We need a folding hexacopter for small survey and film crews. They own the machines, fly them every working day and pay for every broken part themselves. It has to lift a 1.1 kg camera set and take off at no more than 3 kg, the limit these crews fly under. It should fold by hand, without tools and with the propellers left on, into a case measuring 550 x 550 x 350 mm inside. People must be able to see whether each arm is locked.

Their cameras mount on four M3 screws on an 88 x 32 mm pattern, stand up to 170 mm tall and differ in balance, so the load has to shift fore and aft. Their accessories clamp to 10 mm round rods. They already own four-cell packs: 14.8 V, 5,200 mAh, 182 A, 106 x 45 x 45 mm, 440 g, with keyed plugs on 8 mm contacts. Rated power is 1,200 W. Expect dry, dusty fields and landings at 1 m/s, sometimes on one end of the landing gear. Someone will also push on a motor with 10 N, up or down. A crew should be able to change a propeller, motor or arm in the field with hand tools and no soldering.

Plan on 300 aircraft a year at a middle price, where cheap repairs matter more than the last bit off the purchase price. We have a general workshop with mills, lathes, routers, saws, sheet metal, welding and printers. Our regular suppliers do castings, mouldings, springs, heat treatment, grinding, coatings, circuit boards and electrical parts.

# The design

**What the numbers ask for**

At 3 kg each rotor carries 4.9 N in hover. I estimate full thrust at 74 N, or 12.3 N a rotor, to be tested; that is the arm's flight load. A 10 N push down on a motor loads the arm lock, and a landing on one end loads the landing gear.

**Folding six arms into the case**

Motors on a 650 mm circle stand 325 mm apart. Propellers of 279 mm (11 inch) leave 46 mm between discs, but span 929 mm in flight.

| Layout | At the brief's limits | Verdict |
|---|---|---|
| Plug-in arms | 18 motor contacts opened for every trip | wear and wrong connections |
| Arms fold up | rotor axes 244 mm above hinges that already stand over a 170 mm camera: over 414 mm | too tall |
| Arms fold down | rotors hang beside the legs | chosen |

The hinges sit 81 mm from the centre and 270 mm above the floor. A nose or tail arm hanging at 90° reaches 244 + 19.5 mm down, which leaves 6.5 mm. The side arms stop at 82°, so that their blades stay clear of the legs. The price is that each propeller must be turned before folding: the nose and tail ones square across their arms, the side ones about 25° off square to pass the skids. Until those are squared up again, a tip hangs up to 27 mm below the skids, so the aircraft has to be held off the ground meanwhile.

**A hinge that thrust closes**

Full thrust gives 12.3 N × 0.244 m = 3.0 N·m at the hinge. The socket's tongue presses up against a solid bridge in the fork, with 3.0 N·m / 10 mm = 300 N at the bridge's edge. The lock therefore carries only weight, landing shock and hands.

A sliding sleeve over the joint could be left half on. I use a spring plunger with an 8° cone instead. It enters its seat only when the arm is level. Its knob stands 1.1 mm off the boss when locked and 3.4 mm when not, which shows from the side, between the plates. A 10 N downward push gives 2.44 N·m / 8.1 mm = 300 N on the pin.

A wave washer preloads the hinge to about 0.35 N·m of drag (estimate). An arm weighs about 138 g, so at most 0.138 × 9.81 × 0.244 = 0.33 N·m. That is too close to show that it stays where it is let go; the drag has to be measured and the nut set to suit.

**Arms and plates**

The 16 x 1 mm arm tube sees 12.3 N × 205 mm / 166 mm³ = 15 MPa at the socket's mouth. It is phenolic laminate, which I allow about 100 MPa. An aluminium tube of this size weighs 29 g against about 15 g, and six of them matter here. Two 2 mm laminate plates, 16 mm apart, hold forks and legs. Phenolic also keeps the plates from shorting a chafed lead. Carbon laminate would be much stiffer but dearer; the tubes are 10, 16 and 18 mm, so it can replace phenolic if flight tests call for it.

**Rotor drives**

Hover at 3.2 kg needs about 0.10 N·m (53 W of shaft power at 5,000 rpm, estimated). The motor gives 0.17 N·m rated and 0.33 N·m peak without gearing. Wound stators, magnet rings and 684 bearings are bought. We make the base, cap, flux ring and shaft, so a bent shaft or worn bearing doesn't scrap a motor.

**Landing on one end**

The sleeve's middle is 130 mm from the skid tee. Taking the leg as rigid and 0.9 kg as felt there (estimate), F = v√(km).

| 7.94 x 1.5 mm skid | Stiffness | Force | Stress | Bears |
|---|---|---|---|---|
| Phenolic laminate | 1.8 N/mm | 40 N | 126 MPa | about 100 MPa |
| 7075-T6 | 16.2 N/mm | 121 N | 376 MPa | 503 MPa |

The skid is 7075-T6. The same 121 N would bend the phenolic leg to about 86 MPa at its upper socket, plus twist, against about 100 MPa. The leg's flex eases the blow; both have to be worked out before release.

**Camera, pack and balance**

The pack lies on a tray between two 10 mm rails, and the camera screws to posts under it, 198 mm above the floor. Slackening the camera's screws and then the four posts loosens the rail clamps, so that pack and camera slide together. The posts are set with medium thread locker, which has to be renewed after a shift. The camera needs a slide of its own under the posts, worked by hand, so that they stay set and the pack stays clear of the arms; its travel, height, locking and weight have to be worked out.

**Pieces and processes**

| Pieces | Material | Process and what it asks |
|---|---|---|
| Plates, tray | phenolic laminate | routed; flat, rounded inside corners |
| Arm, leg and rail tubes | phenolic laminate | sawn; arm and leg tubes cross-drilled in a jig |
| Forks, sockets, stops, clevises, hangers, clamps | 6061-T6 | milled, anodised |
| Leg sockets, skid tees, motor bases, plates and caps | 6061-T6 | turned, then milled |
| Spacers, pod sleeves, thumb nuts, knobs, cone washers | 6061-T6 | turned |
| Pivot bolts, motor shafts | 42CrMo4 | turned, hardened, ground |
| Flux rings | S235 | turned; carries the magnets' flux |
| Lock pins | stainless 303 | turned |
| Lock springs | stainless 304 | coiled |
| Foam sleeves | foam | cut from tube |
| Distribution board | FR4 | etched, then soldered |
| Pods, propellers | PA6-GF30 | moulded; 1,800 of each pod half and 900 propellers of each hand a year pay for moulds; draft needed |
| Skids | 7075-T6 | drawn tube, ends turned |

**Power and leads**

Rated current is 1,200 / 14.8 = 81 A. Six motors at 26 A peak draw 156 A, within the pack's 182 A and the plug's 180 A. The feeds have no fuses, because a blown one stops a rotor in flight. The phase leads pass just over the pivot bolt, with 7 mm of slack in the tube for folding. Their plugs sit inside the tube's outer end.

**Assembly and field repair**

Electronics go on the bottom plate first, then legs, forks, bench-built arms, rails, tray, top plate and propellers. For a motor change, three screws free the pod's cup and motor plate, and the plugs are reached through the tube's open end. They stand 18 mm inside it, while the leads have only 7 mm of slack, so they can't come out to be parted and rejoined. The speed controllers' phase leads must be 33 mm longer, since the 22 mm plugs need 18 + 22 = 40 mm; whether that slack lies well in the tube needs a trial. A spare motor comes on its own plate with leads and plugs fitted, because a sleeved plug beside another lead (4.4 + 2.3 = 6.7 mm) won't pass the plate's 6 mm hole. An arm tube is replaced together with its bonded pod ring. Speed controllers are soldered, so they are a workshop repair.

**Check against the brief**

| Target | Verdict |
|---|---|
| Case 550 x 550 x 350 mm | met: about 430 x 410 x 294 mm at the stops, about 470 mm wide with side arms left at 77°, and about 320 mm high if a side propeller isn't squared up |
| Visible lock | met: knob 1.1 mm off the boss locked, 3.4 mm unlocked |
| Fold without tools | missed with the pack shifted past about 28 mm forward or 4 mm aft; otherwise to be tested: the lock knobs reach to 0.5 mm below the top plate's underside, and two of the six lie wholly between the plates, so fingers have little room |
| Take-off at 3 kg with 1.1 kg | missed: the budget is 1.93 + 1.1 = 3.03 kg; summing the pieces gives about 2.12 kg, so 3.22 kg. About 0.88 kg of camera, less the weight of the longer leads and the slide, keeps the limit. For 1.1 kg, lighter speed controllers (6 × 27 = 162 g in all), fittings, plates and legs must save 0.22 kg and that added weight, to be worked out piece by piece. If they can't, would a lighter camera serve the crews? |
| Camera mount, 170 mm height, 10 mm rods | mount (M3 on 88 x 32 mm) and rods (10 mm rails) met; height to be checked with the slide: 198 mm leaves 28 mm for it and the ground clearance |
| Load shifts fore and aft | to be tested: the hangers leave 42 mm forward and 18 mm aft, if the supply leads have the slack. Past about 28 mm forward or 4 mm aft, the pack must slide back before the nose or tail arm folds, which takes a spanner and so misses folding without tools |
| Existing pack | met: tray for 106 x 45 x 45 mm, keyed socket with 8 mm contacts |
| 1,200 W | met on the bought parts' current ratings (plug 81 of 180 A, speed controllers 13.5 of 30 A each); heating of the stators and of the distribution board's copper to be tested |
| 1 m/s landing | to be tested; in a flat landing at full load the tees, 5.2 mm off the floor, may touch, and would then need thicker foam sleeves |
| 10 N on a motor | to be tested; down, 300 N on the lock, whose cone pushes back with 300 × tan 8° = 42 N against a 5 N spring, so its friction has to be worked out; up, 2.44 N·m on the bridge, less than full thrust gives |
| Dust | to be tested; the motors are open for cooling, so their bearings must be shielded (684ZZ), and the open boards need a coating |
| Flying every working day | life not shown; hinges, locks and the leads through them need a folding trial |
| Field repairs | met for the propeller (one M5 nut); missed for motor and arm, because the motor plugs sit deeper in the tube than the leads' slack |
| Middle price, cheap repairs | not costed; aircraft and spares have to be priced before release |

Weak spots:
- Phenolic arms may prove too flexible for steady flight.
- The lock spring reaches 1.2 × 8 × 9.2 N × 3.7 / (π × 0.5³) = 830 MPa when pulled (1.2 for the coils' curvature), and needs cycling.
- The skid tee's slit end is close to yield when tightened; a torque limit or a longer slit has to be worked out.
- A hand pushing on a blade, and the moulding of the thin pod walls, need proving.
- Hover time at full load is only about 8 to 9 minutes (estimate).

The model that follows still has the short phase leads, the camera fixed to the pack's tray and the full 2.12 kg. All three hold up its release.

design.py (build123d, millimetres) builds the pieces and their assembly, and ends with product, the parts list, where each made piece names the folder of its shop programs. Its other words: bodies: what moves as one, the first standing still; joins: how the copies of a body hold; joints: a tree, each at 0 in the pose drawn; stops: copies that meet at the end of a range; springs: their two ends; cables: drawn only; order: each copy with the way it comes from, and how far; show: about six seconds of the product at work; carries: the load of its use; yearly: how many are made in a year; spec: the ratings, loads, sizes and flows of such a product; drives: what moves each axis; tools: tool points with their payload; balances: it walks, flies, swims or balances. Part 1 of 2:

FILE: design.py
"""MH-650 folding hexacopter, standing on its skids with the six arms folded down."""
from math import acos, atan, cos, degrees, hypot, radians, sin, sqrt, tan

from build123d import *


# ---- Layout
MOTOR_CIRCLE = 650
ARMS = range(6)  # the nose arm first, then anticlockwise from above
HEADINGS = [60 * k - 90 for k in ARMS]
FOLDS = [90, 81, 79, 84, 78, 77]  # degrees below level
END_ARMS, SIDE_ARMS = (0, 3), (1, 2, 4, 5)
FOLD_MOST, SIDE_FOLD_MOST = 90, 82  # where each tongue meets its stop; a side arm's blade is then still clear of the leg
BLADE_TURNS = [87, 88, 79, 82, 92, 101]  # degrees from the arm; the folded blades overlap, and just pass each other
TOP_Z, PLATE_T, PLATE_GAP = 284, 2, 16
DECK_Z = TOP_Z - PLATE_T - PLATE_GAP  # upper face of the bottom plate
BELLY_Z = DECK_Z - PLATE_T

# ---- Threads and holes
PITCH = {2.5: 0.45, 3: 0.5, 4: 0.7, 5: 0.8}
CORE = {2.5: 2.05, 3: 2.5, 4: 3.3}
CLEAR = {2.5: 2.7, 3: 3.2}
TAP_DEPTH, TAP_SPARE = 5.5, 1  # blind holes: full thread, and plain hole under it
TUBE_WALL, CLAMP_PLAY, SLIT, BREAK = 1, 0.1, 1, 0.4
RUN_FIT, PIN_PRESS = 0.03, 0.03  # on the diameter

# ---- Centre plates
PLATE_R, TAB_W, WAIST_R = 91, 33, 81
WINDOW, WINDOW_R = (40, 48), 2
STRAP_SLOT, STRAP_SLOT_Y = (17, 4), 36.5
GAP_HEADINGS = (60, 120, 240, 300)
VENT, VENT_R = (41, 9.5), 57
TRIANGLE, TRIANGLE_R = ((32, 0), (58, -14.5), (58, 14.5)), 3
SIGHT_D, SIGHT_R = 4.5, 81.5
ACCESS_D = 3.2
SCALLOP_AT, SCALLOP_R = (31, 81), 14
BELLY_VENT, BELLY_VENT_R = (17, 11), 46
LEAD_SLOT, LEAD_SLOT_X = (30, 15), 26  # passes the power socket
ESC_VENT, COMPASS_HOLE = (20, 11), (52, 0)
TIE_HOLE_D, NOTCH_BACK, BOARD_VENT_D = 3.4, 9.5, 24

# ---- Arm hinge; x runs out along the arm from the pivot
PIVOT_R, PIVOT_RISE = 81, 4
PIVOT_Z = DECK_Z + PIVOT_RISE
ARM_L = MOTOR_CIRCLE / 2 - PIVOT_R
FORK_BACK, FORK_W, FORK_GAP, FORK_R, BRIDGE_T = 15, 27, 15, 1.5, 2.5
FORK_WINDOW, FORK_WINDOW_X, FORK_EYE, FORK_EYE_D = (13, 12), -5.5, (-6.5, 0.3), 4.5
FORK_FRONT = PLATE_R - PIVOT_R
FORK_TOP = PLATE_GAP - PIVOT_RISE
FORK_SCREWS = [(x, y) for x in (-11.5, 4.5) for y in (-10.25, 10.25)]
STOP_SCREWS = FORK_SCREWS[:2]
FORK_FEET = [(6, y) for _, y in STOP_SCREWS]  # the front screws from below
SPIGOT_D, SPIGOT_H, STOP_T = 4.5, 1.5, 2.5
STOP_Z = -PIVOT_RISE - PLATE_T - STOP_T
TONGUE_W, TONGUE_TOP, TAIL_SHIFT = 13.3, FORK_TOP - BRIDGE_T, 0.3
PIVOT_D, PIVOT_L, PIVOT_THREAD, PIVOT_HEAD_D, PIVOT_HEAD_L = 3, 26.5, 7, 6, 6
PIVOT_KEY, PIVOT_KEY_DEPTH, PIVOT_PILOT_D, PIVOT_PILOT_DEPTH = 3, 2.5, 2.9, 3
BUSH_D, BUSH_L, BUSH_LIP_D, BUSH_LIP = 4.5, 4, 7.5, 0.75  # flanged plain bearing
WASHER_D, WASHER_T = 7, 0.5  # DIN 137 wave washer
THRUST_Y = TONGUE_W / 2 + BUSH_LIP
CHEEKS = [(-FORK_W / 2, -THRUST_Y), (FORK_GAP - THRUST_Y, FORK_W / 2)]  # the arm bears on the first; the second carries the lock
LEAD_GAP, LEAD_GAP_END, LEAD_BORE = 6.4, 5, 8
TUBE_RISE, ARM_D = 4, 16
BARREL_D, BARREL_START, BARREL_END, TUBE_START = 19, 12.5, 39, 14.5
EAR_DROP, EAR_R, EAR_START, EAR_SCREW_X, EAR_SEAT, EAR_FILLET = 11, 3.3, 31.5, 35.3, 3, 3.3
SPOT_D, RIDGE_H, DOWEL_X = 5, 10.6, 18.5
SAW_D, SAW_DROP, SAW_END = 32, 22.5, 32  # run-out of the slit

# ---- Arm lock: a spring plunger in the fork, parallel to the pivot
LOCK_X, LOCK_Z, LOCK_D, LOCK_CONE_L, LOCK_TAPER, LOCK_SHANK_L = -4, 7, 4.5, 3, 8, 6  # the taper locks itself
LOCK_SEATED, LOCK_TAKE_UP, LOCK_PULL = 2.3, 1.1, 0.8  # from the tongue's flank: into the seat, further for wear, and back by hand
SEAT_SHIFT = 0.15  # the cone bears on one side of its seat only, and so wedges the tongue against the bridge
SPRING_WIRE, SPRING_D, SPRING_COILS, SPRING_FREE, SPRING_L = 0.5, 4.2, 8, 13, 7  # 8 N on the flank, 5 N in the seat
LOCK_COLLAR_D, LOCK_STEM_D, LOCK_BOSS_D, LOCK_BOSS_END, LOCK_WAY_D = 3, 2.5, 7, 24, 4.8
LOCK_KNOB_D, LOCK_KNOB_L, LOCK_NECK_D, LOCK_NECK_L = 9, 5, 5.5, 2.5
SPRING_Y = TONGUE_W / 2 + LOCK_CONE_L + LOCK_SHANK_L
LOCK_FLOOR = SPRING_Y + SPRING_L
LOCK_KNOB_Y = LOCK_BOSS_END + LOCK_SEATED + LOCK_TAKE_UP
LOCK_L = LOCK_KNOB_Y + LOCK_KNOB_L - TONGUE_W / 2

# ---- Motor pod; z runs up the rotor axis from the middle of the tube
POD_D, POD_WALL, POD_DRAFT, CUP_H, RING_H, POD_EDGE = 37, 1.2, 1, 12, 11, 1
POD_SCREW_R, POD_BOSS_D, POD_SEAT, POD_GRIP = 14.3, 7.4, 5, 0.06
POD_SCREWS = [(POD_SCREW_R * cos(radians(a)), POD_SCREW_R * sin(radians(a))) for a in (0, 120, 240)]
LIMITER_D, LIMITER_LIP_D, LIMITER_LIP, POD_SQUEEZE = 4, 5.4, 0.8, 0.04  # sleeves round the pod's screws
LIMITER_L = RING_H + POD_SEAT - POD_SQUEEZE
TUBE_PAST, PEG_X, PEG_D, PEG_H, PEG_HOLE_D = 2, -8, 3, 4.2, 3.1
POD_GAP, POD_HEEL_X = 0.3, 3
ARM_TUBE_L = ARM_L + TUBE_PAST - TUBE_START
MOUNT_D, MOUNT_T, MOUNT_BORE, SINK_D = 39, 3, 7.6, 6.8
MOUNT_SLOT_R, MOUNT_SLOT_W, MOUNT_SLOT_ARC = 15.4, 3.4, 80

# ---- Motor 2810; z runs up from its foot
FOOT_Z = RING_H + MOUNT_T
FOOT_HOLES = [(8, 0), (0, 9.5), (-8, 0), (0, -9.5)]  # M3 motor foot, 16 x 19
FOOT_D, FOOT_T, FOOT_VENT_D, FOOT_VENT_R = 26, 3, 6, 9.3
FOOT_VENTS = [(FOOT_VENT_R * cos(radians(a)), FOOT_VENT_R * sin(radians(a))) for a in range(45, 360, 90)]  # the leads pass the first
BEARING_BORE, BEARING_D, BEARING_W, BEARING_STEP_D, BEARING_GRIP = 4, 9, 4, 8, 0.01  # ball bearing 684
STATOR_D, STATOR_H, STATOR_BORE, STATOR_Z, STATOR_STEP_D = 28, 10, 11, 7, 12.4
STATOR_TOP = STATOR_Z + STATOR_H
TEETH, YOKE_D, TOOTH_W, SHOE_T, SLOT_OPEN, COIL_END, COIL_R = 12, 15, 2.2, 1, 1.8, 2, (7.8, 12.6)
POLES, AIR_GAP, POLE_GAP, BOND = 14, 0.4, 0.8, 0.04
BELL_D, BELL_BORE, BELL_Z, BELL_H, BELL_PRESS = 34.2, 32.6, 6.5, 13, 0.05
CAP_BORE, CAP_UNDER, CAP_RIM, CAP_TOP, CAP_CROWN_D, CAP_HUB_D, SEAT_Z = 30.2, 21.4, 20.6, 23, 24, 12, 27.5
SPOKES, SPOKE_W, SPOKE_R, SPOKE_FILLET, GRUB_Z = 5, 3, (7, 14.2), 1.7, 25.3
STUD_D, STUD_TOP, COLLAR_D, COLLAR_Z, SHAFT_END, PRESS = 5, 44.5, 6.2, 19.5, -2.4, 0.02
JOURNAL_D = BEARING_BORE - 0.01  # slides through the bearings by hand
SHIM_D, SHIM_T, CLIP_D, CLIP_T, GROOVE_D, GROOVE_W = 5.5, 0.3, 7, 0.6, 3.2, 0.7  # DIN 6799 E-clip

# ---- Propeller 11 x 4.7; z runs up from the blades' middle plane
PROP_D, HUB_D, HUB_H, HUB_BORE, BLADE_Z = 279, 13, 8, 5.1, 2.8
BLADE_EDGE = 0.8  # blunt enough for the melt to fill
BLADE = [  # radius, width, slope of the chord, thickness
    (3, 9, 0, 4.4), (12, 10, 0.3, 3.8), (22, 15, 0.5, 3.2), (34, 20.5, 0.42, 2.8), (48, 24, 0.36, 2.5),
    (62, 25, 0.3, 2.3), (76, 24.5, 0.25, 2.1), (90, 23, 0.21, 1.9), (104, 20, 0.18, 1.7),
    (116, 16.5, 0.16, 1.5), (126, 12.5, 0.15, 1.3), (134, 8.5, 0.14, 1.1), (PROP_D / 2, 4, 0.135, 1)]
CAMBER = ((0.75, 0.55), (0.3, 1), (-0.3, 0.75), (-0.7, 0.37))  # of the half width, of the crown
CONE_D, CONE_TOP_D, CONE_T, CONE_LAND = 14, 9.5, 2, 0.8

# ---- Landing gear; z runs up the leg from the skid
SKID_X, SKID_D, SKID_L, SLEEVE_D, SLEEVE_L, SLEEVE_GRIP = 174, 8, 346, 20, 68, 1
SKID_TUBE_D = 7.94  # drawn 5/16 inch tube, which slides through the tee's reamed bore
SKID_WALL = 1.5
SPLAY, LEG_D, LEG_START, LEG_END = 22, 18, 12, 245
LEG_SOCKET_D, LEG_SOCKET_START, LEG_SOCKET_END, LEG_SOCKET_HOLE = 21.5, 216, 257, 15
LEG_COLLAR_D, LEG_COLLAR_L, LEG_FLATS, LEG_FLAT_START, LEG_BOLTS = 24, 4, 20.3, 228, (237, 252)
CLEVIS_X, CLEVIS_L, CLEVIS_W, CLEVIS_T, CLEVIS_EYE_R = 71, 24, 25.4, 7.5, 5
MAST_D, MAST_PLAY, MAST_TAP, MAST_BORES = 10, 0.3, 7, ((17, 4.5), (6.5, 14.5))  # bores from below: diameter, depth
MAST_H = PLATE_T + PLATE_GAP
CLEVIS_SCREWS = [(x, y) for x in (-9, 9) for y in (-10, 10)]
CLEVIS_GAP = LEG_FLATS + CLAMP_PLAY
CLEVIS_BOLTS = [(SKID_X - s * sin(radians(SPLAY)) - CLEVIS_X, SLEEVE_D / 2 + s * cos(radians(SPLAY)) - BELLY_Z) for s in LEG_BOLTS]
TEE_D, TEE_TOP, TEE_WAIST, TEE_BOLT, TEE_SEAT, TEE_SPOT_D = 21.5, 29, 9, 20, 10.1, 7
TEE_NOSE, TEE_NOSE_D, TEE_NOSE_W, TEE_FLANK = -3, 20, 11, 30  # the jaws end above the skid's underside
TEE_PINCH, TEE_PINCH_SEAT, TEE_SLIT_END = 7, 5, 23.5
COMPASS_AT, COMPASS_L = 70, 20

# ---- Rails and battery tray
RAIL_X, RAIL_DROP, RAIL_D, RAIL_L, PLUG_HEAD, PLUG_L = 54, 20, 10, 342, 2, 8
RAIL_Z = BELLY_Z - RAIL_DROP
KNOB_X, HANGER_Y = 40.5, 54.5
HANGER_SCREW_X = 47
KNOB_D, KNOB_H, KNOB_NECK_D, KNOB_NECK_H, KNOB_TAP = 16, 10, 12, 1.5, 7
HANGER_D, HANGER_BORE, HANGER_T, HANGER_WEB, HANGER_FOOT, HANGER_TOE, HANGER_FILLET = 18, 14, 6, 5, 4.5, 4, 2.5
GROMMET_D, GROMMET_L, RUBBER_GRIP = 16.5, 9, 0.4
CLAMP_D, CLAMP_L, CLAMP_REACH, CLAMP_LOW, CLAMP_SCREW = 14, 8, 14, 5, 10
GIMBAL_Y, SPACER_D = -97, 6
TRAY_Y, TRAY_CLAMP_Y, TRAY_DROP = 12, 16, 27
TRAY_Z = RAIL_Z - CLAMP_LOW - TRAY_DROP  # upper face of the tray
TRAY_HALF = [(13, -59.5), (30, -42), (30, -21), (49, -21), (49, 29), (30, 29), (30, 42), (13, 59.5)]
TRAY_R, TRAY_HOLE_PITCH, TRAY_HOLE_D, TRAY_WINDOW, TRAY_WINDOW_X = 3.5, 32, 25, (18, 20), 34
BATTERY, STRAP_Y, STRAP_W, STRAP_T, STRAP_WAY = (45, 106, 45), 28, 16, 1.2, (4.2, 20.5)
PAD, PAD_X = (6, 84, 1), 17  # non-slip strips under the pack
BATTERY_TOP = PAD[2] + BATTERY[2]  # above the tray
TRAY_STUD_Z, TRAY_STUD_L, POST_FLATS, POST_L = RAIL_Z + 6, 45, 5.5, 12  # payload mount: M3 on 88 x 32, 7 deep

# ---- Electrics, all under the top plate
PACK_VOLTS, PACK_WATTS, MOTOR_AMPS = 14.8, 1200, 26
PLUG_X, PLUG_Y, PLUG_BODY, PLUG_PINS, PLUG_TIE_Y = 33, 44, (13, 27), 13, 24  # keyed plug with 8 mm contacts, on edge on the tray
SOCKET_L, PLUG_GRIP_L, PLUG_NOSE_L, PLUG_WALL = 28, 18, 12, 1
BOARD_D, BOARD_T, BOARD_LIFT, STACK = 62, 2, 3, 30.5  # M3 stack on a 30.5 square
BOARD_Z = DECK_Z + BOARD_LIFT
ESC_PAD_R, ESC_PAD_GAP, MAIN_PAD_X, MAIN_PAD_GAP, AUX_PAD_X, AUX_PITCH = 27, 5.2, 23.5, 9.6, -27, 2.54
MAIN_HOLE_D, ESC_HOLE_D, AUX_HOLE_D = 4.8, 2, 1  # plated, for 8, 16 and 26 AWG leads
DAMPER_D, DAMPER_H, DAMPER_STUD, CONTROLLER_W, CONTROLLER_T = 7, 7, 6, 36, 1.6
CONTROLLER_Z = BOARD_Z + BOARD_T + DAMPER_H
ESC_R, ESC, ESC_LEAD_Z = 49, (29, 22, 11), 7.5
BULLET_D, BULLET_L, BULLET_R, BULLET_X = 4.4, 22, 2.5, -38  # three sleeved 3.5 mm bullet pairs inside each arm's outer end
TIE_W, TIE_T = 2.5, 1
TIE_OUT = (TIE_HOLE_D - TIE_T) / 2  # from what is tied to the middle of its hole
RECEIVER_X, RECEIVER = -48, (20, 14, 5)
ANTENNA_AT, ANTENNA_D, ANTENNA_L, ANTENNA_SEAT_D = (72, -19.5), 4.5, 104, 6.4
ANTENNA_GROMMET_D, ANTENNA_GROMMET_L, LIP_T, LIP_W, BUSH_WALL = 8.5, 6, 1, 1.2, 0.45  # rubber grommets and bushes

UP = (Align.CENTER, Align.CENTER, Align.MIN)
DOWN = (Align.CENTER, Align.CENTER, Align.MAX)


def turned(x, y, angle):
    """The point x, y turned about the origin."""
    c, s = cos(radians(angle)), sin(radians(angle))
    return x * c - y * s, x * s + y * c


def half_section(points):
    """Half the section of a round piece, from (radius, z) points."""
    with BuildSketch(Plane.XZ) as section:
        Polygon(*points, align=None)
    return section.sketch


def turned_piece(points):
    with BuildPart() as part:
        revolve(half_section(points), Axis.Z)
    return part.part


def blind_thread(d, depth=TAP_DEPTH):
    """What drill and tap take out of a blind hole that runs down from z = 0."""
    r, bottom = CORE[d] / 2, -depth - TAP_SPARE
    with BuildPart() as hole:
        revolve(half_section([(0, 0), (d / 2, 0), (d / 2, -depth), (r, -depth), (r, bottom), (0, bottom - r / tan(radians(59)))]), Axis.Z)
    return hole.part


def tube(d, length, wall=TUBE_WALL):
    """Roll-wrapped tube, along z from 0."""
    with BuildPart() as part:
        with BuildSketch():
            Circle(d / 2)
            Circle(d / 2 - wall, mode=Mode.SUBTRACT)
        extrude(amount=length)
    return part.part


def ring(outside, bore, height):
    with BuildPart() as part:
        Cylinder(outside / 2, height, align=UP)
        Hole(bore / 2)
    return part.part


# ---- Centre body
FORK_HOLES = [turned(PIVOT_R + x, y, a) for a in HEADINGS for x, y in FORK_SCREWS]
STOP_HOLES = [turned(PIVOT_R + x, y, a) for a in HEADINGS for x, y in STOP_SCREWS]
FEET_HOLES = [turned(PIVOT_R + x, y, a) for a in HEADINGS for x, y in FORK_FEET]
CLEVIS_HOLES = [turned(CLEVIS_X + x, y, a) for a in (0, 180) for x, y in CLEVIS_SCREWS]
QUARTERS = [(1, -1), (1, 1), (-1, -1), (-1, 1)]
KNOB_HOLES = [(i * KNOB_X, j * HANGER_Y) for i, j in QUARTERS]
HANGER_HOLES = [(i * HANGER_SCREW_X, j * HANGER_Y) for i, j in QUARTERS]
STACK_HOLES = [(i * STACK / 2, j * STACK / 2) for i, j in QUARTERS]
ANTENNA_HOLES = [(i * ANTENNA_AT[0], ANTENNA_AT[1]) for i in (1, -1)]
TRAY_HOLES = [(i * (RAIL_X - CLAMP_SCREW), j * TRAY_CLAMP_Y) for i, j in QUARTERS]
MAST_HOLES = [(i * CLEVIS_X, 0) for i in (1, -1)]


def plate_outline():
    """A tab at each arm, straight flanks over the legs, and a hollow between the other tabs."""
    with BuildSketch() as outline:
        with BuildLine():
            for a in HEADINGS:
                corner, following = turned(PLATE_R, TAB_W / 2, a), turned(PLATE_R, -TAB_W / 2, a + 60)
                Line(turned(PLATE_R, -TAB_W / 2, a), corner)
                if (a + 30) % 360 in GAP_HEADINGS:
                    ThreePointArc(corner, turned(WAIST_R, 0, a + 30), following)
                else:
                    Line(corner, following)
        make_face()
        fillet(outline.vertices(), WINDOW_R)
    return outline.sketch


def make_top_plate():
    with BuildPart() as plate:
        with BuildSketch():
            add(plate_outline())
            RectangleRounded(*WINDOW, WINDOW_R, mode=Mode.SUBTRACT)
            with Locations((0, STRAP_SLOT_Y), (0, -STRAP_SLOT_Y)):
                SlotOverall(*STRAP_SLOT, mode=Mode.SUBTRACT)
            with Locations(*[Rot(0, 0, a) * Pos(VENT_R, 0) for a in GAP_HEADINGS]):
                SlotOverall(*VENT, rotation=90, mode=Mode.SUBTRACT)
        extrude(amount=PLATE_T)
        with BuildSketch() as triangles:
            with PolarLocations(0, 2):
                Polygon(*TRIANGLE, align=None)
            fillet(triangles.vertices(), TRIANGLE_R)
        extrude(amount=PLATE_T, mode=Mode.SUBTRACT)
        with Locations(*FORK_HOLES):
            Hole(CLEAR[2.5] / 2)
        with Locations(*KNOB_HOLES, *MAST_HOLES):
            Hole(CLEAR[3] / 2)
        with Locations(*CLEVIS_HOLES):
            Hole(ACCESS_D / 2)
        with PolarLocations(SIGHT_R, len(ARMS), HEADINGS[0]):
            Hole(SIGHT_D / 2)
    return plate.part


def make_bottom_plate():
    """Each arm's tongue swings down through a notch, and each speed controller lies over a vent."""
    with BuildPart() as plate:
        with BuildSketch():
            add(plate_outline())
            with Locations(*[(side * SCALLOP_AT[0], SCALLOP_AT[1]) for side in (-1, 1)]):
                Circle(SCALLOP_R, mode=Mode.SUBTRACT)
            with PolarLocations(PIVOT_R - NOTCH_BACK, len(ARMS), HEADINGS[0]):
                RectangleRounded(PLATE_R, FORK_GAP, WINDOW_R, align=(Align.MIN, Align.CENTER), mode=Mode.SUBTRACT)
            Circle(BOARD_VENT_D / 2, mode=Mode.SUBTRACT)
            with Locations(*[Rot(0, 0, a) * Pos(BELLY_VENT_R, 0) for a in GAP_HEADINGS]):
                SlotOverall(*BELLY_VENT, rotation=90, mode=Mode.SUBTRACT)
            with Locations((LEAD_SLOT_X, 0)):
                SlotOverall(*LEAD_SLOT, rotation=90, mode=Mode.SUBTRACT)
            with PolarLocations(ESC_R, len(ARMS), HEADINGS[0]):
                SlotOverall(*ESC_VENT, mode=Mode.SUBTRACT)
        extrude(amount=PLATE_T)
        with Locations(*FEET_HOLES, *CLEVIS_HOLES, *HANGER_HOLES):
            Hole(CLEAR[2.5] / 2)
        with Locations(*STOP_HOLES):
            Hole((SPIGOT_D + CLAMP_PLAY) / 2)
        with Locations(*KNOB_HOLES, *STACK_HOLES):
            Hole(CLEAR[3] / 2)
        with Locations(*[turned(ESC_R, side * (ESC[1] / 2 + TIE_OUT), a) for a in HEADINGS for side in (-1, 1)]):
            Hole(TIE_HOLE_D / 2)
        with Locations(*ANTENNA_HOLES, COMPASS_HOLE):
            Hole(ANTENNA_SEAT_D / 2)
        with Locations(*MAST_HOLES):
            Hole((MAST_D + MAST_PLAY) / 2)
    return plate.part


def make_spacer():
    return ring(SPACER_D, CLEAR[3], PLATE_GAP)


def make_tray_spacer():
    return ring(SPACER_D, CLEAR[3], TRAY_DROP)


KNOB_SECTION = [(0, 0), (KNOB_NECK_D / 2, 0), (KNOB_D / 2, KNOB_NECK_H), (KNOB_D / 2, KNOB_H - 2 * BREAK), (KNOB_D / 2 - 2 * BREAK, KNOB_H), (0, KNOB_H)]


def make_thumb_nut():
    with BuildPart() as nut:
        revolve(half_section(KNOB_SECTION), Axis.Z)
        add(blind_thread(3, KNOB_TAP), rotation=(180, 0, 0), mode=Mode.SUBTRACT)
    return nut.part


# ---- Arm hinge
def fork_plan(*spans):
    """The fork from above, or the strips of it between those values of y."""
    with BuildSketch() as plan:
        for start, end in spans or [(-FORK_W / 2, FORK_W / 2)]:
            with Locations((-FORK_BACK, start)):
                RectangleRounded(FORK_FRONT + FORK_BACK, end - start, FORK_R, align=Align.MIN)
    return plan.sketch


def fork_window():
    with BuildSketch() as window:
        with Locations((FORK_WINDOW_X, 0)):
            SlotOverall(*FORK_WINDOW)
    return window.sketch


def along_pivot(y, x=0, z=0):
    """A place in the hinge whose z runs along the pivot, toward the lock."""
    return Pos(x, y, z) * Rot(-90, 0, 0)


def make_hinge_fork():
    """The bridge is the arm's stop against thrust. Two spigots locate the fork in the bottom plate, and the boss holds the lock."""
    with BuildPart() as fork:
        with BuildSketch(Plane.XY.offset(TONGUE_TOP)):
            add(fork_plan())
        extrude(amount=BRIDGE_T)
        with BuildSketch(Plane.XY.offset(-PIVOT_RISE)):
            add(fork_plan(*CHEEKS))
        extrude(amount=PLATE_GAP - BRIDGE_T)
        with Locations(*[(x, y, -PIVOT_RISE) for x, y in STOP_SCREWS]):
            Cylinder(SPIGOT_D / 2, SPIGOT_H, align=DOWN)
        chamfer(fork.edges().group_by(Axis.Z)[0], BREAK)
        with Locations(along_pivot(FORK_W / 2, LOCK_X, LOCK_Z)):
            Cylinder(LOCK_BOSS_D / 2, LOCK_BOSS_END - FORK_W / 2, align=UP)
        with Locations(*[(x, y, FORK_TOP) for x, y in FORK_SCREWS]):
            add(blind_thread(2.5), mode=Mode.SUBTRACT)
        with Locations(*[Pos(x, y, -PIVOT_RISE - SPIGOT_H) * Rot(180, 0, 0) for x, y in STOP_SCREWS + FORK_FEET]):
            add(blind_thread(2.5, TAP_DEPTH + SPIGOT_H), mode=Mode.SUBTRACT)
        extrude(fork_window(), FORK_TOP, mode=Mode.SUBTRACT)
        with Locations(Plane.XZ):
            Hole(PIVOT_D / 2)
            with Locations(FORK_EYE):
                Hole(FORK_EYE_D / 2)
        with Locations(along_pivot(FORK_W / 2)):
            Hole(PIVOT_HEAD_D / 2, FORK_W / 2)
        with Locations(along_pivot(0, LOCK_X, LOCK_Z)):  # pin and spring go in through the far cheek
            Cylinder(LOCK_WAY_D / 2, FORK_W, align=DOWN, mode=Mode.SUBTRACT)
            Cylinder(LOCK_D / 2, LOCK_FLOOR, align=UP, mode=Mode.SUBTRACT)
            Cylinder(CLEAR[LOCK_STEM_D] / 2, LOCK_BOSS_END, align=UP, mode=Mode.SUBTRACT)
    return fork.part


def stop_face(fold, z):
    """Where the tongue's underside stands at that fold, z above the stop's own underside."""
    return -(PIVOT_RISE + (STOP_Z + z) * cos(radians(fold))) / sin(radians(fold))


def stop_plan(fold):
    with BuildSketch() as plan:
        with Locations((-FORK_BACK, 0)):
            RectangleRounded(FORK_BACK + stop_face(fold, 0), FORK_W, FORK_R, align=(Align.MIN, Align.CENTER))
    return plan.sketch


def stop_block(fold):
    """Under the bottom plate, on the fork's rear screws: the tongue of a hanging arm lands flat on its front face."""
    with BuildPart() as stop:
        extrude(stop_plan(fold), STOP_T, dir=(0, 0, 1))
        with Locations(Pos(stop_face(fold, 0), 0) * Rot(0, fold, 0)):
            Box(4 * STOP_T, FORK_W, STOP_T, align=UP, mode=Mode.SUBTRACT)
        with Locations(*STOP_SCREWS):
            Hole(CLEAR[2.5] / 2)
    return stop.part


def make_fold_stop():
    return stop_block(FOLD_MOST)


def make_side_stop():
    return stop_block(SIDE_FOLD_MOST)


def barrel_outline():
    """Across the arm, about the tube's middle: round, with a flat ridge above, and drawn out to the ear below."""
    lean = (BARREL_D / 2 - EAR_R) / EAR_DROP
    c, r = sqrt(1 - lean**2), BARREL_D / 2
    ridge = (SPOT_D / 2, RIDGE_H)
    x, y = turned(r, 0, degrees(atan(RIDGE_H / ridge[0]) - acos(r / hypot(*ridge))))
    with BuildSketch() as outline:
        with BuildLine():
            right = ThreePointArc((r * c, -r * lean), (r, 0), (x, y))
            left = ThreePointArc((-x, y), (-r, 0), (-r * c, -r * lean))
            ear = ThreePointArc((-EAR_R * c, -EAR_DROP - EAR_R * lean), (0, -EAR_DROP - EAR_R), (EAR_R * c, -EAR_DROP - EAR_R * lean))
            Polyline(right @ 1, ridge, (-ridge[0], RIDGE_H), left @ 0)
            Line(left @ 1, ear @ 0)
            Line(ear @ 1, right @ 0)
        make_face()
    return outline.sketch


def tongue_outline():
    with BuildSketch() as outline:
        with Locations((TAIL_SHIFT, 0)):
            Circle(TONGUE_TOP)
        with Locations((TAIL_SHIFT, TONGUE_TOP)):
            Rectangle(BARREL_START - TAIL_SHIFT, 2 * TONGUE_TOP, align=(Align.MIN, Align.MAX))
        split(bisect_by=Plane.XZ.offset(PIVOT_RISE), keep=Keep.BOTTOM)
    return outline.sketch


SEAT_X, SEAT_RISE = [v + SEAT_SHIFT * way / hypot(LOCK_X, LOCK_Z) for v, way in ((LOCK_X, LOCK_Z), (LOCK_Z, -LOCK_X))]
LOCK_R = (LOCK_D - RUN_FIT) / 2


def cone_radius(from_tip):
    return LOCK_R - (LOCK_CONE_L - from_tip) * tan(radians(LOCK_TAPER))


def seat_radius(depth):
    """Of the lock's seat, that deep under the tongue's flank."""
    return cone_radius(LOCK_SEATED - depth) + SEAT_SHIFT


def make_arm_socket():
    """The lock's seat has the pin's taper and lies open to the tongue's rim, so that dirt falls out."""
    across = Plane.YZ.shift_origin((0, 0, TUBE_RISE))
    bore = (ARM_D + CLAMP_PLAY) / 2
    with BuildPart() as socket:
        with BuildSketch(across.offset(BARREL_START)):
            add(barrel_outline())
        extrude(amount=BARREL_END - BARREL_START)
        with BuildSketch(Plane.XZ):  # the ear stands at the mouth only
            with Locations((EAR_START, TUBE_RISE - BARREL_D / 2)):
                RectangleRounded(EAR_START, BARREL_D, EAR_FILLET, align=(Align.MAX, Align.MAX))
        extrude(amount=BARREL_D, both=True, mode=Mode.SUBTRACT)
        with BuildSketch(Plane.XZ):
            add(tongue_outline())
        extrude(amount=TONGUE_W / 2, both=True)
        with BuildSketch(across.offset(TUBE_START)):
            Circle(bore)
        extrude(amount=BARREL_END, mode=Mode.SUBTRACT)
        with Locations(across.offset(BARREL_END)):
            Cone(bore, bore + BREAK, BREAK, align=DOWN, mode=Mode.SUBTRACT)
        with Locations(across.offset(TUBE_START)):  # way for the motor leads
            Hole(LEAD_BORE / 2, TUBE_START - LEAD_GAP_END)
        with Locations((LEAD_GAP_END, 0, 0)):
            Box(BARREL_D, LEAD_GAP, BARREL_D, align=(Align.MAX, Align.CENTER, Align.CENTER), mode=Mode.SUBTRACT)
        with Locations(Plane.XZ):
            Hole(BUSH_D / 2)
        with Locations(along_pivot(LEAD_GAP / 2, SEAT_X, SEAT_RISE)):
            cheek = (TONGUE_W - LEAD_GAP) / 2
            Cone(seat_radius(cheek), seat_radius(0), cheek, align=UP, mode=Mode.SUBTRACT)
        with BuildSketch(Plane.XZ):
            SlotCenterPoint((BARREL_END, TUBE_RISE - SAW_DROP), (SAW_END, TUBE_RISE - SAW_DROP), SAW_D)
        extrude(amount=SLIT / 2, both=True, mode=Mode.SUBTRACT)
        with Locations(Pos(EAR_SCREW_X, 0, TUBE_RISE - EAR_DROP) * Rot(-90, 0, 0)):
            Hole(2.5 / 2)
            Cylinder(CLEAR[2.5] / 2, BARREL_D, align=UP, mode=Mode.SUBTRACT)
            with Locations((0, 0, EAR_SEAT)):
                Cylinder(SPOT_D / 2, BARREL_D, align=UP, mode=Mode.SUBTRACT)
        with Locations((DOWEL_X, 0, TUBE_RISE + RIDGE_H)):
            Hole(2.5 / 2, RIDGE_H)
    return socket.part


def make_pivot_bush():
    """Its flange bears at z = 0."""
    r = (BUSH_D + PIN_PRESS) / 2
    return turned_piece([
        (PIVOT_D / 2, BUSH_LIP - BUSH_L), (r - 0.3, BUSH_LIP - BUSH_L), (r, BUSH_LIP - BUSH_L + 0.5), (r, 0),
        (BUSH_LIP_D / 2, 0), (BUSH_LIP_D / 2, BUSH_LIP), (PIVOT_D / 2 + 0.3, BUSH_LIP), (PIVOT_D / 2, BUSH_LIP - 0.3)])


SHANK_R, HEAD_R = (PIVOT_D - RUN_FIT) / 2, (PIVOT_HEAD_D - RUN_FIT) / 2
PIVOT_PLAIN = PIVOT_L - PIVOT_THREAD
PIVOT_TIP = [(PIVOT_D / 2 - BREAK, -PIVOT_L), (PIVOT_D / 2, BREAK - PIVOT_L), (PIVOT_D / 2, -PIVOT_PLAIN)]
PIVOT_SECTION = [
    (SHANK_R, -PIVOT_PLAIN), (SHANK_R, 0), (HEAD_R - 0.2, 0), (HEAD_R, 0.2), (HEAD_R, PIVOT_HEAD_L - BREAK), (HEAD_R - BREAK, PIVOT_HEAD_L)]


def make_pivot_bolt():
    """Plain and ground wherever it bears. Its head slides in the lock's cheek, so that the wave washer under the nut draws the tongue's bushes
    against the far cheek: about 350 N, which drags with 0.35 N m, and an arm stays where it is let go."""
    with BuildPart() as bolt:
        revolve(half_section([(0, -PIVOT_L), *PIVOT_TIP, *PIVOT_SECTION, (0, PIVOT_HEAD_L)]), Axis.Z)
        with BuildSketch(Plane.XY.offset(PIVOT_HEAD_L)):
            RegularPolygon(PIVOT_KEY / 2, 6, major_radius=False)
        extrude(amount=-PIVOT_KEY_DEPTH, mode=Mode.SUBTRACT)
        with Locations((0, 0, PIVOT_HEAD_L)):
            Hole(PIVOT_PILOT_D / 2, PIVOT_PILOT_DEPTH)
    return bolt.part


SHOULDER, STEM_R = LOCK_CONE_L + LOCK_SHANK_L, (LOCK_STEM_D + PRESS) / 2
LOCK_NOSE = [(cone_radius(0) - 0.2, 0), (cone_radius(0.2), 0.2), (LOCK_R, LOCK_CONE_L), (LOCK_R, SHOULDER)]
LOCK_STEM = [
    (LOCK_COLLAR_D / 2, SHOULDER), (LOCK_COLLAR_D / 2, SHOULDER + SPRING_L - LOCK_PULL), (STEM_R, SHOULDER + SPRING_L - LOCK_PULL),
    (STEM_R, LOCK_L - 0.6), (STEM_R - 0.2, LOCK_L)]


def make_lock_pin():
    """Rides on the flank of a folded tongue, and springs into its seat when the arm is level; the collar ends the pull."""
    return turned_piece([(0, 0), *LOCK_NOSE, *LOCK_STEM, (0, LOCK_L)])


def make_lock_spring():
    return ring(SPRING_D, SPRING_D - 2 * SPRING_WIRE, SPRING_L)


LOCK_KNOB_SECTION = [
    (LOCK_NECK_D / 2, 0), (LOCK_NECK_D / 2, LOCK_NECK_L), (LOCK_KNOB_D / 2 - BREAK, LOCK_NECK_L), (LOCK_KNOB_D / 2, LOCK_NECK_L + BREAK),
    (LOCK_KNOB_D / 2, LOCK_KNOB_L - BREAK), (LOCK_KNOB_D / 2 - BREAK, LOCK_KNOB_L)]


def make_lock_knob():
    """Pressed on flush with the stem's end, it keeps the pin captive; it stands close to the boss only when the arm is locked."""
    return turned_piece([(LOCK_STEM_D / 2, 0.3), (LOCK_STEM_D / 2 + 0.3, 0), *LOCK_KNOB_SECTION, (LOCK_STEM_D / 2, LOCK_KNOB_L)])


ARM_TUBE_HOLES = [(DOWEL_X - TUBE_START, -1, CLEAR[2.5]), (ARM_L + PEG_X - TUBE_START, 1, PEG_HOLE_D)]  # from the root, side, diameter


def make_arm_tube():
    with BuildPart() as arm:
        add(tube(ARM_D, ARM_TUBE_L))
        for z, side, d in ARM_TUBE_HOLES:
            with Locations(Pos(0, 0, z) * Rot(0, 90 * side, 0)):
                Cylinder(d / 2, ARM_D, align=UP, mode=Mode.SUBTRACT)
    return arm.part


# ---- Motor pod
def pod_skin(height):
    """The outside of a pod half, rising from the split at z = 0."""
    with BuildPart() as skin:
        with BuildSketch():
            Circle(POD_D / 2)
        extrude(amount=height, taper=POD_DRAFT)
    return skin.part


def tube_seat(d):
    """Half a cylinder on the split, from the rim to the tube's end."""
    with BuildPart() as seat:
        with BuildSketch(Plane.YZ.offset(TUBE_PAST)):
            Circle(d / 2)
            split(bisect_by=Plane.XZ, keep=Keep.BOTTOM)
        extrude(amount=-POD_D)
    return seat.part


def pod_pins(height, draft=0):
    """The holes for the sleeves, which fit at the split."""
    with BuildPart() as pins:
        with BuildSketch():
            with Locations(*POD_SCREWS):
                Circle((LIMITER_D + CLAMP_PLAY) / 2)
        extrude(amount=height, taper=-draft)
    return pins.part


def make_pod_ring():
    """Open at the top. Its long saddle is bonded to the tube, and takes the motor's moment and twist."""
    with BuildPart() as half:
        with BuildSketch():
            Circle(POD_D / 2)
        extrude(amount=RING_H, taper=POD_DRAFT)
        with BuildSketch(Plane.XY.offset(RING_H)):
            Circle(POD_D / 2 - POD_WALL - RING_H * tan(radians(POD_DRAFT)))
        extrude(amount=-RING_H, taper=POD_DRAFT, mode=Mode.SUBTRACT)
        with BuildSketch():
            with Locations(*POD_SCREWS):
                Circle(POD_BOSS_D / 2)
        extrude(amount=RING_H, taper=POD_DRAFT)
        add(tube_seat(ARM_D + CLAMP_PLAY + 2 * POD_WALL))
        add(pod_skin(RING_H), mode=Mode.INTERSECT)
        add(tube_seat(ARM_D + CLAMP_PLAY), mode=Mode.SUBTRACT)
        add(pod_pins(RING_H, 0.6), mode=Mode.SUBTRACT)
    return half.part


def cup_room():
    """The hollow of the cup, between wall, bosses and saddle rib, with the seat for the tube.
    The halves meet only outboard of the heel, so that the screws draw the cup onto the tube."""
    with BuildPart() as room:
        with BuildSketch():
            Circle(POD_D / 2 - POD_WALL)
        extrude(amount=CUP_H - POD_WALL, taper=POD_DRAFT)
        with BuildSketch():
            with Locations(*POD_SCREWS):
                Circle(POD_BOSS_D / 2)
            Rectangle(POD_WALL, POD_D)
        extrude(amount=CUP_H - POD_WALL, taper=-POD_DRAFT, mode=Mode.SUBTRACT)
        add(tube_seat(ARM_D - POD_GRIP))
        with Locations((POD_HEEL_X, 0)):
            Box(POD_D, 2 * POD_D, POD_GAP, align=(Align.MAX, Align.CENTER, Align.MIN))
    return room.part


def make_pod_cup():
    """Its peg clocks the pod on the tube. With the cup off, the motor's plugs are drawn out of the tube's end."""
    with BuildPart() as half:
        add(pod_skin(CUP_H))
        fillet(half.edges().sort_by(Axis.Z)[-1], POD_EDGE)
        add(cup_room(), mode=Mode.SUBTRACT)
        with BuildSketch(Plane.XY.offset(CUP_H - POD_WALL)):
            with Locations((PEG_X, 0)):
                Circle(PEG_D / 2)
        extrude(amount=-PEG_H, taper=POD_DRAFT)
        add(pod_pins(POD_SEAT), mode=Mode.SUBTRACT)
        with BuildSketch(Plane.XY.offset(POD_SEAT)):
            with Locations(*POD_SCREWS):
                Circle((LIMITER_LIP_D + CLAMP_PLAY) / 2)
        extrude(amount=CUP_H, taper=-POD_DRAFT, mode=Mode.SUBTRACT)
    return half.part


LIMITER_SECTION = [(LIMITER_D / 2 - 0.2, LIMITER_L), (LIMITER_D / 2, LIMITER_L - 0.5), (LIMITER_D / 2, 0), (LIMITER_LIP_D / 2, 0), (LIMITER_LIP_D / 2, -LIMITER_LIP)]


def make_pod_sleeve():
    """Dowels the halves, and takes the screw's preload from head to motor plate, so that the nylon's creep can't loosen it."""
    return turned_piece([(CLEAR[2.5] / 2, LIMITER_L), *LIMITER_SECTION, (CLEAR[2.5] / 2, -LIMITER_LIP)])


def mount_slots():
    with BuildSketch() as slots:
        with BuildLine(mode=Mode.PRIVATE) as middle:
            CenterArc((0, 0), MOUNT_SLOT_R, -MOUNT_SLOT_ARC / 2, MOUNT_SLOT_ARC)
        with PolarLocations(0, len(POD_SCREWS), 180):
            SlotArc(middle.edge(), MOUNT_SLOT_W)
    return slots.sketch


def make_motor_plate():
    with BuildPart() as plate:
        Cylinder(MOUNT_D / 2, MOUNT_T, align=UP)
        chamfer(plate.edges().filter_by(GeomType.CIRCLE), BREAK)
        Hole(MOUNT_BORE / 2)
        with Locations(*FOOT_VENTS):
            Hole(FOOT_VENT_D / 2)
        extrude(mount_slots(), MOUNT_T, dir=(0, 0, 1), mode=Mode.SUBTRACT)
        with Locations(*POD_SCREWS):
            Hole(2.5 / 2)
        with Locations(*[Pos(x, y) * Rot(180, 0, 0) for x, y in FOOT_HOLES]):
            CounterSinkHole(CLEAR[3] / 2, SINK_D / 2, counter_sink_angle=90)
    return plate.part


# ---- Motor
POST_D = STATOR_BORE - BOND
BASE_OUTSIDE = [
    (FOOT_D / 2 - BREAK, 0), (FOOT_D / 2, BREAK), (FOOT_D / 2, FOOT_T - BREAK), (FOOT_D / 2 - BREAK, FOOT_T), (STATOR_STEP_D / 2, FOOT_T),
    (STATOR_STEP_D / 2, STATOR_Z), (POST_D / 2, STATOR_Z), (POST_D / 2, STATOR_TOP - 0.3), (POST_D / 2 - 0.3, STATOR_TOP)]
SEAT_R = (BEARING_D - BEARING_GRIP) / 2
BEARING_SEAT = [(SEAT_R + 0.3, 0), (SEAT_R, 0.3), (SEAT_R, BEARING_W), (BEARING_STEP_D / 2, BEARING_W)]


def make_motor_base():
    with BuildPart() as base:
        revolve(half_section(BASE_OUTSIDE + [(r, STATOR_TOP - z) for r, z in BEARING_SEAT] + BEARING_SEAT[::-1]), Axis.Z)
        with Locations(*FOOT_HOLES):
            Hole(3 / 2)
        with Locations(*FOOT_VENTS):
            Hole(FOOT_VENT_D / 2)
    return base.part


def make_stator_core():
    with BuildPart() as core:
        with BuildSketch():
            Circle(STATOR_D / 2)
            Circle(STATOR_D / 2 - SHOE_T, mode=Mode.SUBTRACT)
            with PolarLocations(STATOR_D / 2, TEETH, 180 / TEETH):
                Rectangle(4 * SHOE_T, SLOT_OPEN, mode=Mode.SUBTRACT)
            with PolarLocations(0, TEETH):
                Rectangle((STATOR_D - SHOE_T) / 2, TOOTH_W, align=(Align.MIN, Align.CENTER))
            Circle(YOKE_D / 2)
            Circle(STATOR_BORE / 2, mode=Mode.SUBTRACT)
        extrude(amount=STATOR_H)
    return core.part


def make_winding():
    inner, outer = COIL_R
    spread = tan(radians(180 / TEETH - 2))
    with BuildPart() as coil:
        for r in COIL_R:
            with BuildSketch(Plane.YZ.offset(r)):
                with Locations((0, STATOR_H / 2)):
                    RectangleRounded(2 * r * spread, STATOR_H + 2 * COIL_END, 1.5)
        loft()
        Box(STATOR_D, TOOTH_W, STATOR_H, align=UP, mode=Mode.SUBTRACT)
    with BuildPart() as winding:
        with PolarLocations(0, TEETH):
            add(coil.part)
        with Locations((0, 0, -COIL_END - 0.2)):
            add(ring(2 * outer - 2, 2 * inner + 0.4, COIL_END / 2))
    return winding.part


def make_magnet_ring():
    with BuildPart() as magnets:
        add(ring(BELL_BORE - BOND, STATOR_D + 2 * AIR_GAP, STATOR_H))
        with PolarLocations(STATOR_D / 2 + AIR_GAP, POLES):
            Box(2.6, POLE_GAP, STATOR_H, align=UP, mode=Mode.SUBTRACT)
    return magnets.part


def make_flux_ring():
    with BuildPart() as bell:
        add(ring(BELL_D, BELL_BORE, BELL_H))
        chamfer(bell.edges().filter_by(GeomType.CIRCLE).group_by(Axis.Z)[-1], 0.2)
    return bell.part


CAP_D, CAP_SHOULDER = BELL_BORE + BELL_PRESS, BELL_Z + BELL_H
CAP_SPIGOT = [(CAP_D / 2 - 0.2, STATOR_TOP), (CAP_D / 2, STATOR_TOP + 0.4), (CAP_D / 2, CAP_SHOULDER), (BELL_D / 2, CAP_SHOULDER)]
CAP_OUTSIDE = [(BELL_D / 2, CAP_RIM), (CAP_CROWN_D / 2, CAP_TOP), (CAP_HUB_D / 2, CAP_TOP), (CAP_HUB_D / 2, SEAT_Z - 0.3), (CAP_HUB_D / 2 - 0.3, SEAT_Z)]
CAP_RECESS = [(CAP_CROWN_D / 2, CAP_UNDER), (CAP_BORE / 2, CAP_SHOULDER + 0.4), (CAP_BORE / 2, STATOR_TOP)]
CAP_INSIDE = [(STUD_D / 2, SEAT_Z), (STUD_D / 2, CAP_UNDER + 0.3), (STUD_D / 2 + 0.3, CAP_UNDER), *CAP_RECESS]


def cap_windows():
    with BuildSketch() as windows:
        Circle(SPOKE_R[1])
        Circle(SPOKE_R[0], mode=Mode.SUBTRACT)
        with PolarLocations(0, SPOKES):
            Rectangle(BELL_D, SPOKE_W, align=(Align.MIN, Align.CENTER), mode=Mode.SUBTRACT)
        fillet(windows.vertices(), SPOKE_FILLET)
    return windows.sketch


def make_bell_cap():
    """The flux ring is pressed on its spigot up to the shoulder, and the magnets are bonded against the spigot's end."""
    with BuildPart() as cap:
        revolve(half_section(CAP_SPIGOT + CAP_OUTSIDE + CAP_INSIDE), Axis.Z)
        extrude(cap_windows(), SEAT_Z, dir=(0, 0, 1), mode=Mode.SUBTRACT)
        with Locations(Pos(0, 0, GRUB_Z) * Rot(0, 90, 0)):
            Cylinder(2.5 / 2, CAP_HUB_D, align=UP, mode=Mode.SUBTRACT)
    return cap.part


SHAFT_JOURNAL = [
    (JOURNAL_D / 2 - 0.3, SHAFT_END), (JOURNAL_D / 2, SHAFT_END + 0.3), (JOURNAL_D / 2, STATOR_TOP),
    (SHIM_D / 2, STATOR_TOP), (SHIM_D / 2, COLLAR_Z), (COLLAR_D / 2, COLLAR_Z)]
SHAFT_STUD = [
    (COLLAR_D / 2, CAP_UNDER), ((STUD_D + PRESS) / 2, CAP_UNDER), ((STUD_D + PRESS) / 2, SEAT_Z - 1), (STUD_D / 2, SEAT_Z),
    (STUD_D / 2, STUD_TOP - 0.6), (STUD_D / 2 - 0.6, STUD_TOP)]


def make_motor_shaft():
    with BuildPart() as shaft:
        revolve(half_section([(0, SHAFT_END), *SHAFT_JOURNAL, *SHAFT_STUD, (0, STUD_TOP)]), Axis.Z)
        with Locations((0, 0, -SHIM_T - GROOVE_W)):
            add(ring(CLIP_D, GROOVE_D, GROOVE_W), mode=Mode.SUBTRACT)
    return shaft.part

def make_outer_ring():
    with BuildPart() as outer:
        add(ring(BEARING_D, 6, BEARING_W))
        with Locations((0, 0, 0), (0, 0, BEARING_W)):
            Cylinder(3.8, 0.6, mode=Mode.SUBTRACT)
    return outer.part


def make_inner_ring():
    return ring(5.6, BEARING_BORE, BEARING_W)


def make_shim():
    return ring(SHIM_D, BEARING_BORE + 0.1, SHIM_T)


def make_e_clip():
    with BuildPart() as clip:
        add(ring(CLIP_D, GROOVE_D, CLIP_T))
        Box(CLIP_D, 2.7, CLIP_T, align=(Align.MIN, Align.CENTER, Align.MIN), mode=Mode.SUBTRACT)
    return clip.part


# ---- Propeller
def blade():
    """The blade along +x of a propeller that turns anticlockwise: flat underneath, cambered on top."""
    with BuildPart() as part:
        for r, width, slope, thickness in BLADE:
            half, edge = width / 2, BLADE_EDGE / 2
            with BuildSketch(Plane.YZ.offset(r)):
                with BuildLine():
                    face = Polyline((-half, edge - half * slope), (-half, -edge - half * slope), (half, half * slope - edge), (half, half * slope + edge))
                    Spline(face @ 1, *[(u * half, u * half * slope + edge + v * (thickness - BLADE_EDGE)) for u, v in CAMBER], face @ 0)
                make_face()
        loft()
    return part.part


def make_propeller_ccw():
    with BuildPart() as prop:
        with BuildSketch():
            Circle(HUB_D / 2)
        extrude(amount=HUB_H - BLADE_Z, taper=POD_DRAFT)
        with BuildSketch():
            Circle(HUB_D / 2)
        extrude(amount=-BLADE_Z, taper=POD_DRAFT)
        with PolarLocations(0, 2):
            add(blade())
        Hole(HUB_BORE / 2)
    return prop.part


def make_propeller_cw():
    with BuildPart() as prop:
        add(make_propeller_ccw())
        mirror(about=Plane.XZ, mode=Mode.REPLACE)
    return prop.part


CONE_SECTION = [(CONE_D / 2, 0), (CONE_D / 2, CONE_LAND), (CONE_TOP_D / 2, CONE_T)]


def make_cone_washer():
    with BuildPart() as washer:
        revolve(half_section([(0, 0), *CONE_SECTION, (0, CONE_T)]), Axis.Z)
        Hole((HUB_BORE + 0.1) / 2)
    return washer.part


# ---- Landing gear
def clevis_outline():
    """From the front: the base under the plate, running down to the eye of the lower bolt."""
    x, z = CLEVIS_BOLTS[0]
    with BuildSketch() as outline:
        with BuildLine():
            eye = CenterArc((x, z), CLEVIS_EYE_R, 215, 160)
            Polyline(eye @ 1, (CLEVIS_L / 2, -CLEVIS_T), (CLEVIS_L / 2, 0), (-CLEVIS_L / 2, 0), (-CLEVIS_L / 2, -CLEVIS_T), eye @ 0)
        make_face()
    return outline.sketch


def make_leg_clevis():
    """Its mast rises through the bottom plate and is screwed to the top one, so that both plates carry the leg."""
    with BuildPart() as clevis:
        with BuildSketch(Plane.XZ):
            add(clevis_outline())
            with Locations(*CLEVIS_BOLTS):
                Circle(CLEAR[3] / 2, mode=Mode.SUBTRACT)
        extrude(amount=CLEVIS_W / 2, both=True)
        with Locations((0, 0, -CLEVIS_T)):
            Box(3 * CLEVIS_L, CLEVIS_GAP, 2 * CLEVIS_L, align=DOWN, mode=Mode.SUBTRACT)
        Cylinder(MAST_D / 2, MAST_H, align=UP)
        chamfer(clevis.edges().sort_by(Axis.Z)[-1], BREAK)
        with Locations((0, 0, MAST_H)):
            add(blind_thread(3, MAST_TAP), mode=Mode.SUBTRACT)
        with Locations((0, 0, -CLEVIS_T)):
            for d, depth in MAST_BORES:
                Cylinder(d / 2, depth, align=UP, mode=Mode.SUBTRACT)
        with Locations(*CLEVIS_SCREWS):
            add(blind_thread(2.5), mode=Mode.SUBTRACT)
    return clevis.part


LEG_BORE = LEG_D + CLAMP_PLAY
LEG_SOCKET_L = LEG_SOCKET_END - LEG_SOCKET_START
LEG_SOCKET_OUTSIDE = [
    (LEG_COLLAR_D / 2 - BREAK, 0), (LEG_COLLAR_D / 2, BREAK), (LEG_COLLAR_D / 2, LEG_COLLAR_L), (LEG_SOCKET_D / 2, LEG_COLLAR_L + 1),
    (LEG_SOCKET_D / 2, LEG_SOCKET_L - 1.5), (LEG_SOCKET_D / 2 - 1.5, LEG_SOCKET_L)]
LEG_SOCKET_INSIDE = [
    (LEG_SOCKET_HOLE / 2, LEG_SOCKET_L), (LEG_SOCKET_HOLE / 2, LEG_END - LEG_SOCKET_START), (LEG_BORE / 2, LEG_END - LEG_SOCKET_START),
    (LEG_BORE / 2, BREAK), (LEG_BORE / 2 + BREAK, 0)]


def make_leg_socket():
    """The lower bolt passes through the tube, the upper one through the thick end that bears the clamping."""
    with BuildPart() as socket:
        revolve(half_section(LEG_SOCKET_OUTSIDE + LEG_SOCKET_INSIDE), Axis.Z)
        with Locations((0, 0, LEG_FLAT_START - LEG_SOCKET_START)), PolarLocations(LEG_FLATS / 2, 2, 90):
            Box(LEG_D, LEG_SOCKET_D, LEG_SOCKET_L, align=(Align.MIN, Align.CENTER, Align.MIN), mode=Mode.SUBTRACT)
        with Locations(*[Plane.XZ * Pos(0, s - LEG_SOCKET_START) for s in LEG_BOLTS]):
            Hole(CLEAR[3] / 2)
    return socket.part


def make_leg_tube():
    with BuildPart() as leg:
        add(tube(LEG_D, LEG_END - LEG_START))
        with Locations(Plane.XZ * Pos(0, LEG_BOLTS[0] - LEG_START), Plane.YZ * Pos(0, TEE_BOLT - LEG_START)):
            Hole(CLEAR[3] / 2)
    return leg.part


TEE_OUTSIDE = [(TEE_NOSE_D / 2, TEE_NOSE), (TEE_D / 2, TEE_WAIST), (TEE_D / 2, TEE_TOP - BREAK), (TEE_D / 2 - BREAK, TEE_TOP)]
TEE_INSIDE = [(LEG_BORE / 2 + BREAK, TEE_TOP), (LEG_BORE / 2, TEE_TOP - BREAK), (LEG_BORE / 2, LEG_START), (0, LEG_START)]


def make_skid_tee():
    """Slit from below: the jaws hinge at the leg's mouth, so that the screw closes them on the skid long before they meet the leg.
    A bolt passes through the leg."""
    with BuildPart() as tee:
        revolve(half_section([(0, TEE_NOSE), *TEE_OUTSIDE, *TEE_INSIDE]), Axis.Z)
        with PolarLocations(TEE_NOSE_W / 2, 2), Locations(Pos(0, 0, TEE_NOSE) * Rot(0, TEE_FLANK, 0)):
            Box(TEE_D, TEE_D, 2 * TEE_D, align=(Align.MIN, Align.CENTER, Align.CENTER), mode=Mode.SUBTRACT)
        with Locations(Plane.XZ):
            Hole(SKID_D / 2)
        Box(SLIT, 2 * TEE_D, TEE_SLIT_END, align=UP, mode=Mode.SUBTRACT)
        with Locations(*[Pos(side * TEE_D / 2, 0, TEE_BOLT) * Rot(0, 90 * side, 0) for side in (-1, 1)]):
            CounterBoreHole(CLEAR[3] / 2, TEE_SPOT_D / 2, TEE_D / 2 - TEE_SEAT, TEE_D / 2)
        with Locations(Pos(TEE_D / 2, 0, TEE_PINCH) * Rot(0, 90, 0)):
            Hole(2.5 / 2)
            CounterBoreHole(CLEAR[2.5] / 2, SPOT_D / 2, TEE_D / 2 - TEE_PINCH_SEAT, TEE_D / 2)
    return tee.part


def make_skid():
    """Its ends are chamfered to lead into the tee and the foam sleeves."""
    with BuildPart() as skid:
        Cylinder(SKID_TUBE_D / 2, SKID_L, align=UP)
        chamfer(skid.edges().filter_by(GeomType.CIRCLE), BREAK)
        Hole(SKID_TUBE_D / 2 - SKID_WALL)
    return skid.part


def make_foam_sleeve():
    return ring(SLEEVE_D, SKID_D - SLEEVE_GRIP, SLEEVE_L)


def end_plug(d, wall):
    with BuildPart() as plug:
        Cylinder(d / 2, PLUG_HEAD, align=UP)
        fillet(plug.edges().sort_by(Axis.Z)[-1], PLUG_HEAD - BREAK)
        Cylinder((d + RUBBER_GRIP) / 2 - wall, PLUG_L, align=DOWN)
    return plug.part


def make_skid_plug():
    return end_plug(SKID_D, SKID_WALL)


def make_rail_plug():
    return end_plug(RAIL_D, TUBE_WALL)


# ---- Rails and tray
def make_rail():
    return tube(RAIL_D, RAIL_L)


def hanger_outline():
    """About the rail; the foot points to the middle of the aircraft."""
    with BuildSketch() as outline:
        Circle(HANGER_D / 2)
        Rectangle(HANGER_WEB, RAIL_DROP, align=(Align.CENTER, Align.MIN))
        with Locations((0, RAIL_DROP)):
            Rectangle(RAIL_X - KNOB_X + HANGER_TOE, HANGER_FOOT, align=(Align.MAX, Align.MAX))
        fillet([v for v in outline.vertices() if abs(abs(v.X) - HANGER_WEB / 2) < 0.01 and v.Y < RAIL_DROP], HANGER_FILLET)
    return outline.sketch


def make_rail_hanger():
    with BuildPart() as hanger:
        with BuildSketch(Plane.XZ):
            add(hanger_outline())
            Circle(HANGER_BORE / 2, mode=Mode.SUBTRACT)
        extrude(amount=HANGER_T / 2, both=True)
        for x, d in ((HANGER_SCREW_X, 2.5), (KNOB_X, 3)):
            with Locations((x - RAIL_X, 0, RAIL_DROP)):
                Hole(d / 2, HANGER_FOOT)
    return hanger.part


def grommet(d, length, seat_d, seat_t, tube_d):
    with BuildPart() as part:
        Cylinder(d / 2, length)
        fillet(part.edges().filter_by(GeomType.CIRCLE), 1)
        with Locations((0, 0, -seat_t / 2)):
            add(ring(2 * d, seat_d, seat_t), mode=Mode.SUBTRACT)
        Hole((tube_d - RUBBER_GRIP) / 2)
    return part.part


def make_grommet():
    return grommet(GROMMET_D, GROMMET_L, HANGER_BORE, HANGER_T, RAIL_D)


def clamp_outline():
    with BuildSketch() as outline:
        Circle(CLAMP_D / 2)
        with Locations((0, CLAMP_D / 2)):
            Rectangle(CLAMP_REACH, CLAMP_D / 2 + CLAMP_LOW, align=(Align.MAX, Align.MAX))
        fillet(outline.vertices().group_by(Axis.X)[0], BREAK)
        fillet([v for v in outline.vertices() if abs(v.Y + CLAMP_LOW) < 0.01 and v.X > -CLAMP_D / 2], 1.7)
    return outline.sketch


def make_rail_clamp():
    with BuildPart() as clamp:
        with BuildSketch(Plane.XZ):
            add(clamp_outline())
            Circle((RAIL_D + CLAMP_PLAY) / 2, mode=Mode.SUBTRACT)
            Rectangle(CLAMP_REACH, SLIT, align=(Align.MAX, Align.CENTER), mode=Mode.SUBTRACT)
        extrude(amount=CLAMP_L / 2, both=True)
        with Locations((-CLAMP_SCREW, 0)):
            Hole(3 / 2)
            Cylinder(CLEAR[3] / 2, CLAMP_LOW, align=DOWN, mode=Mode.SUBTRACT)
    return clamp.part
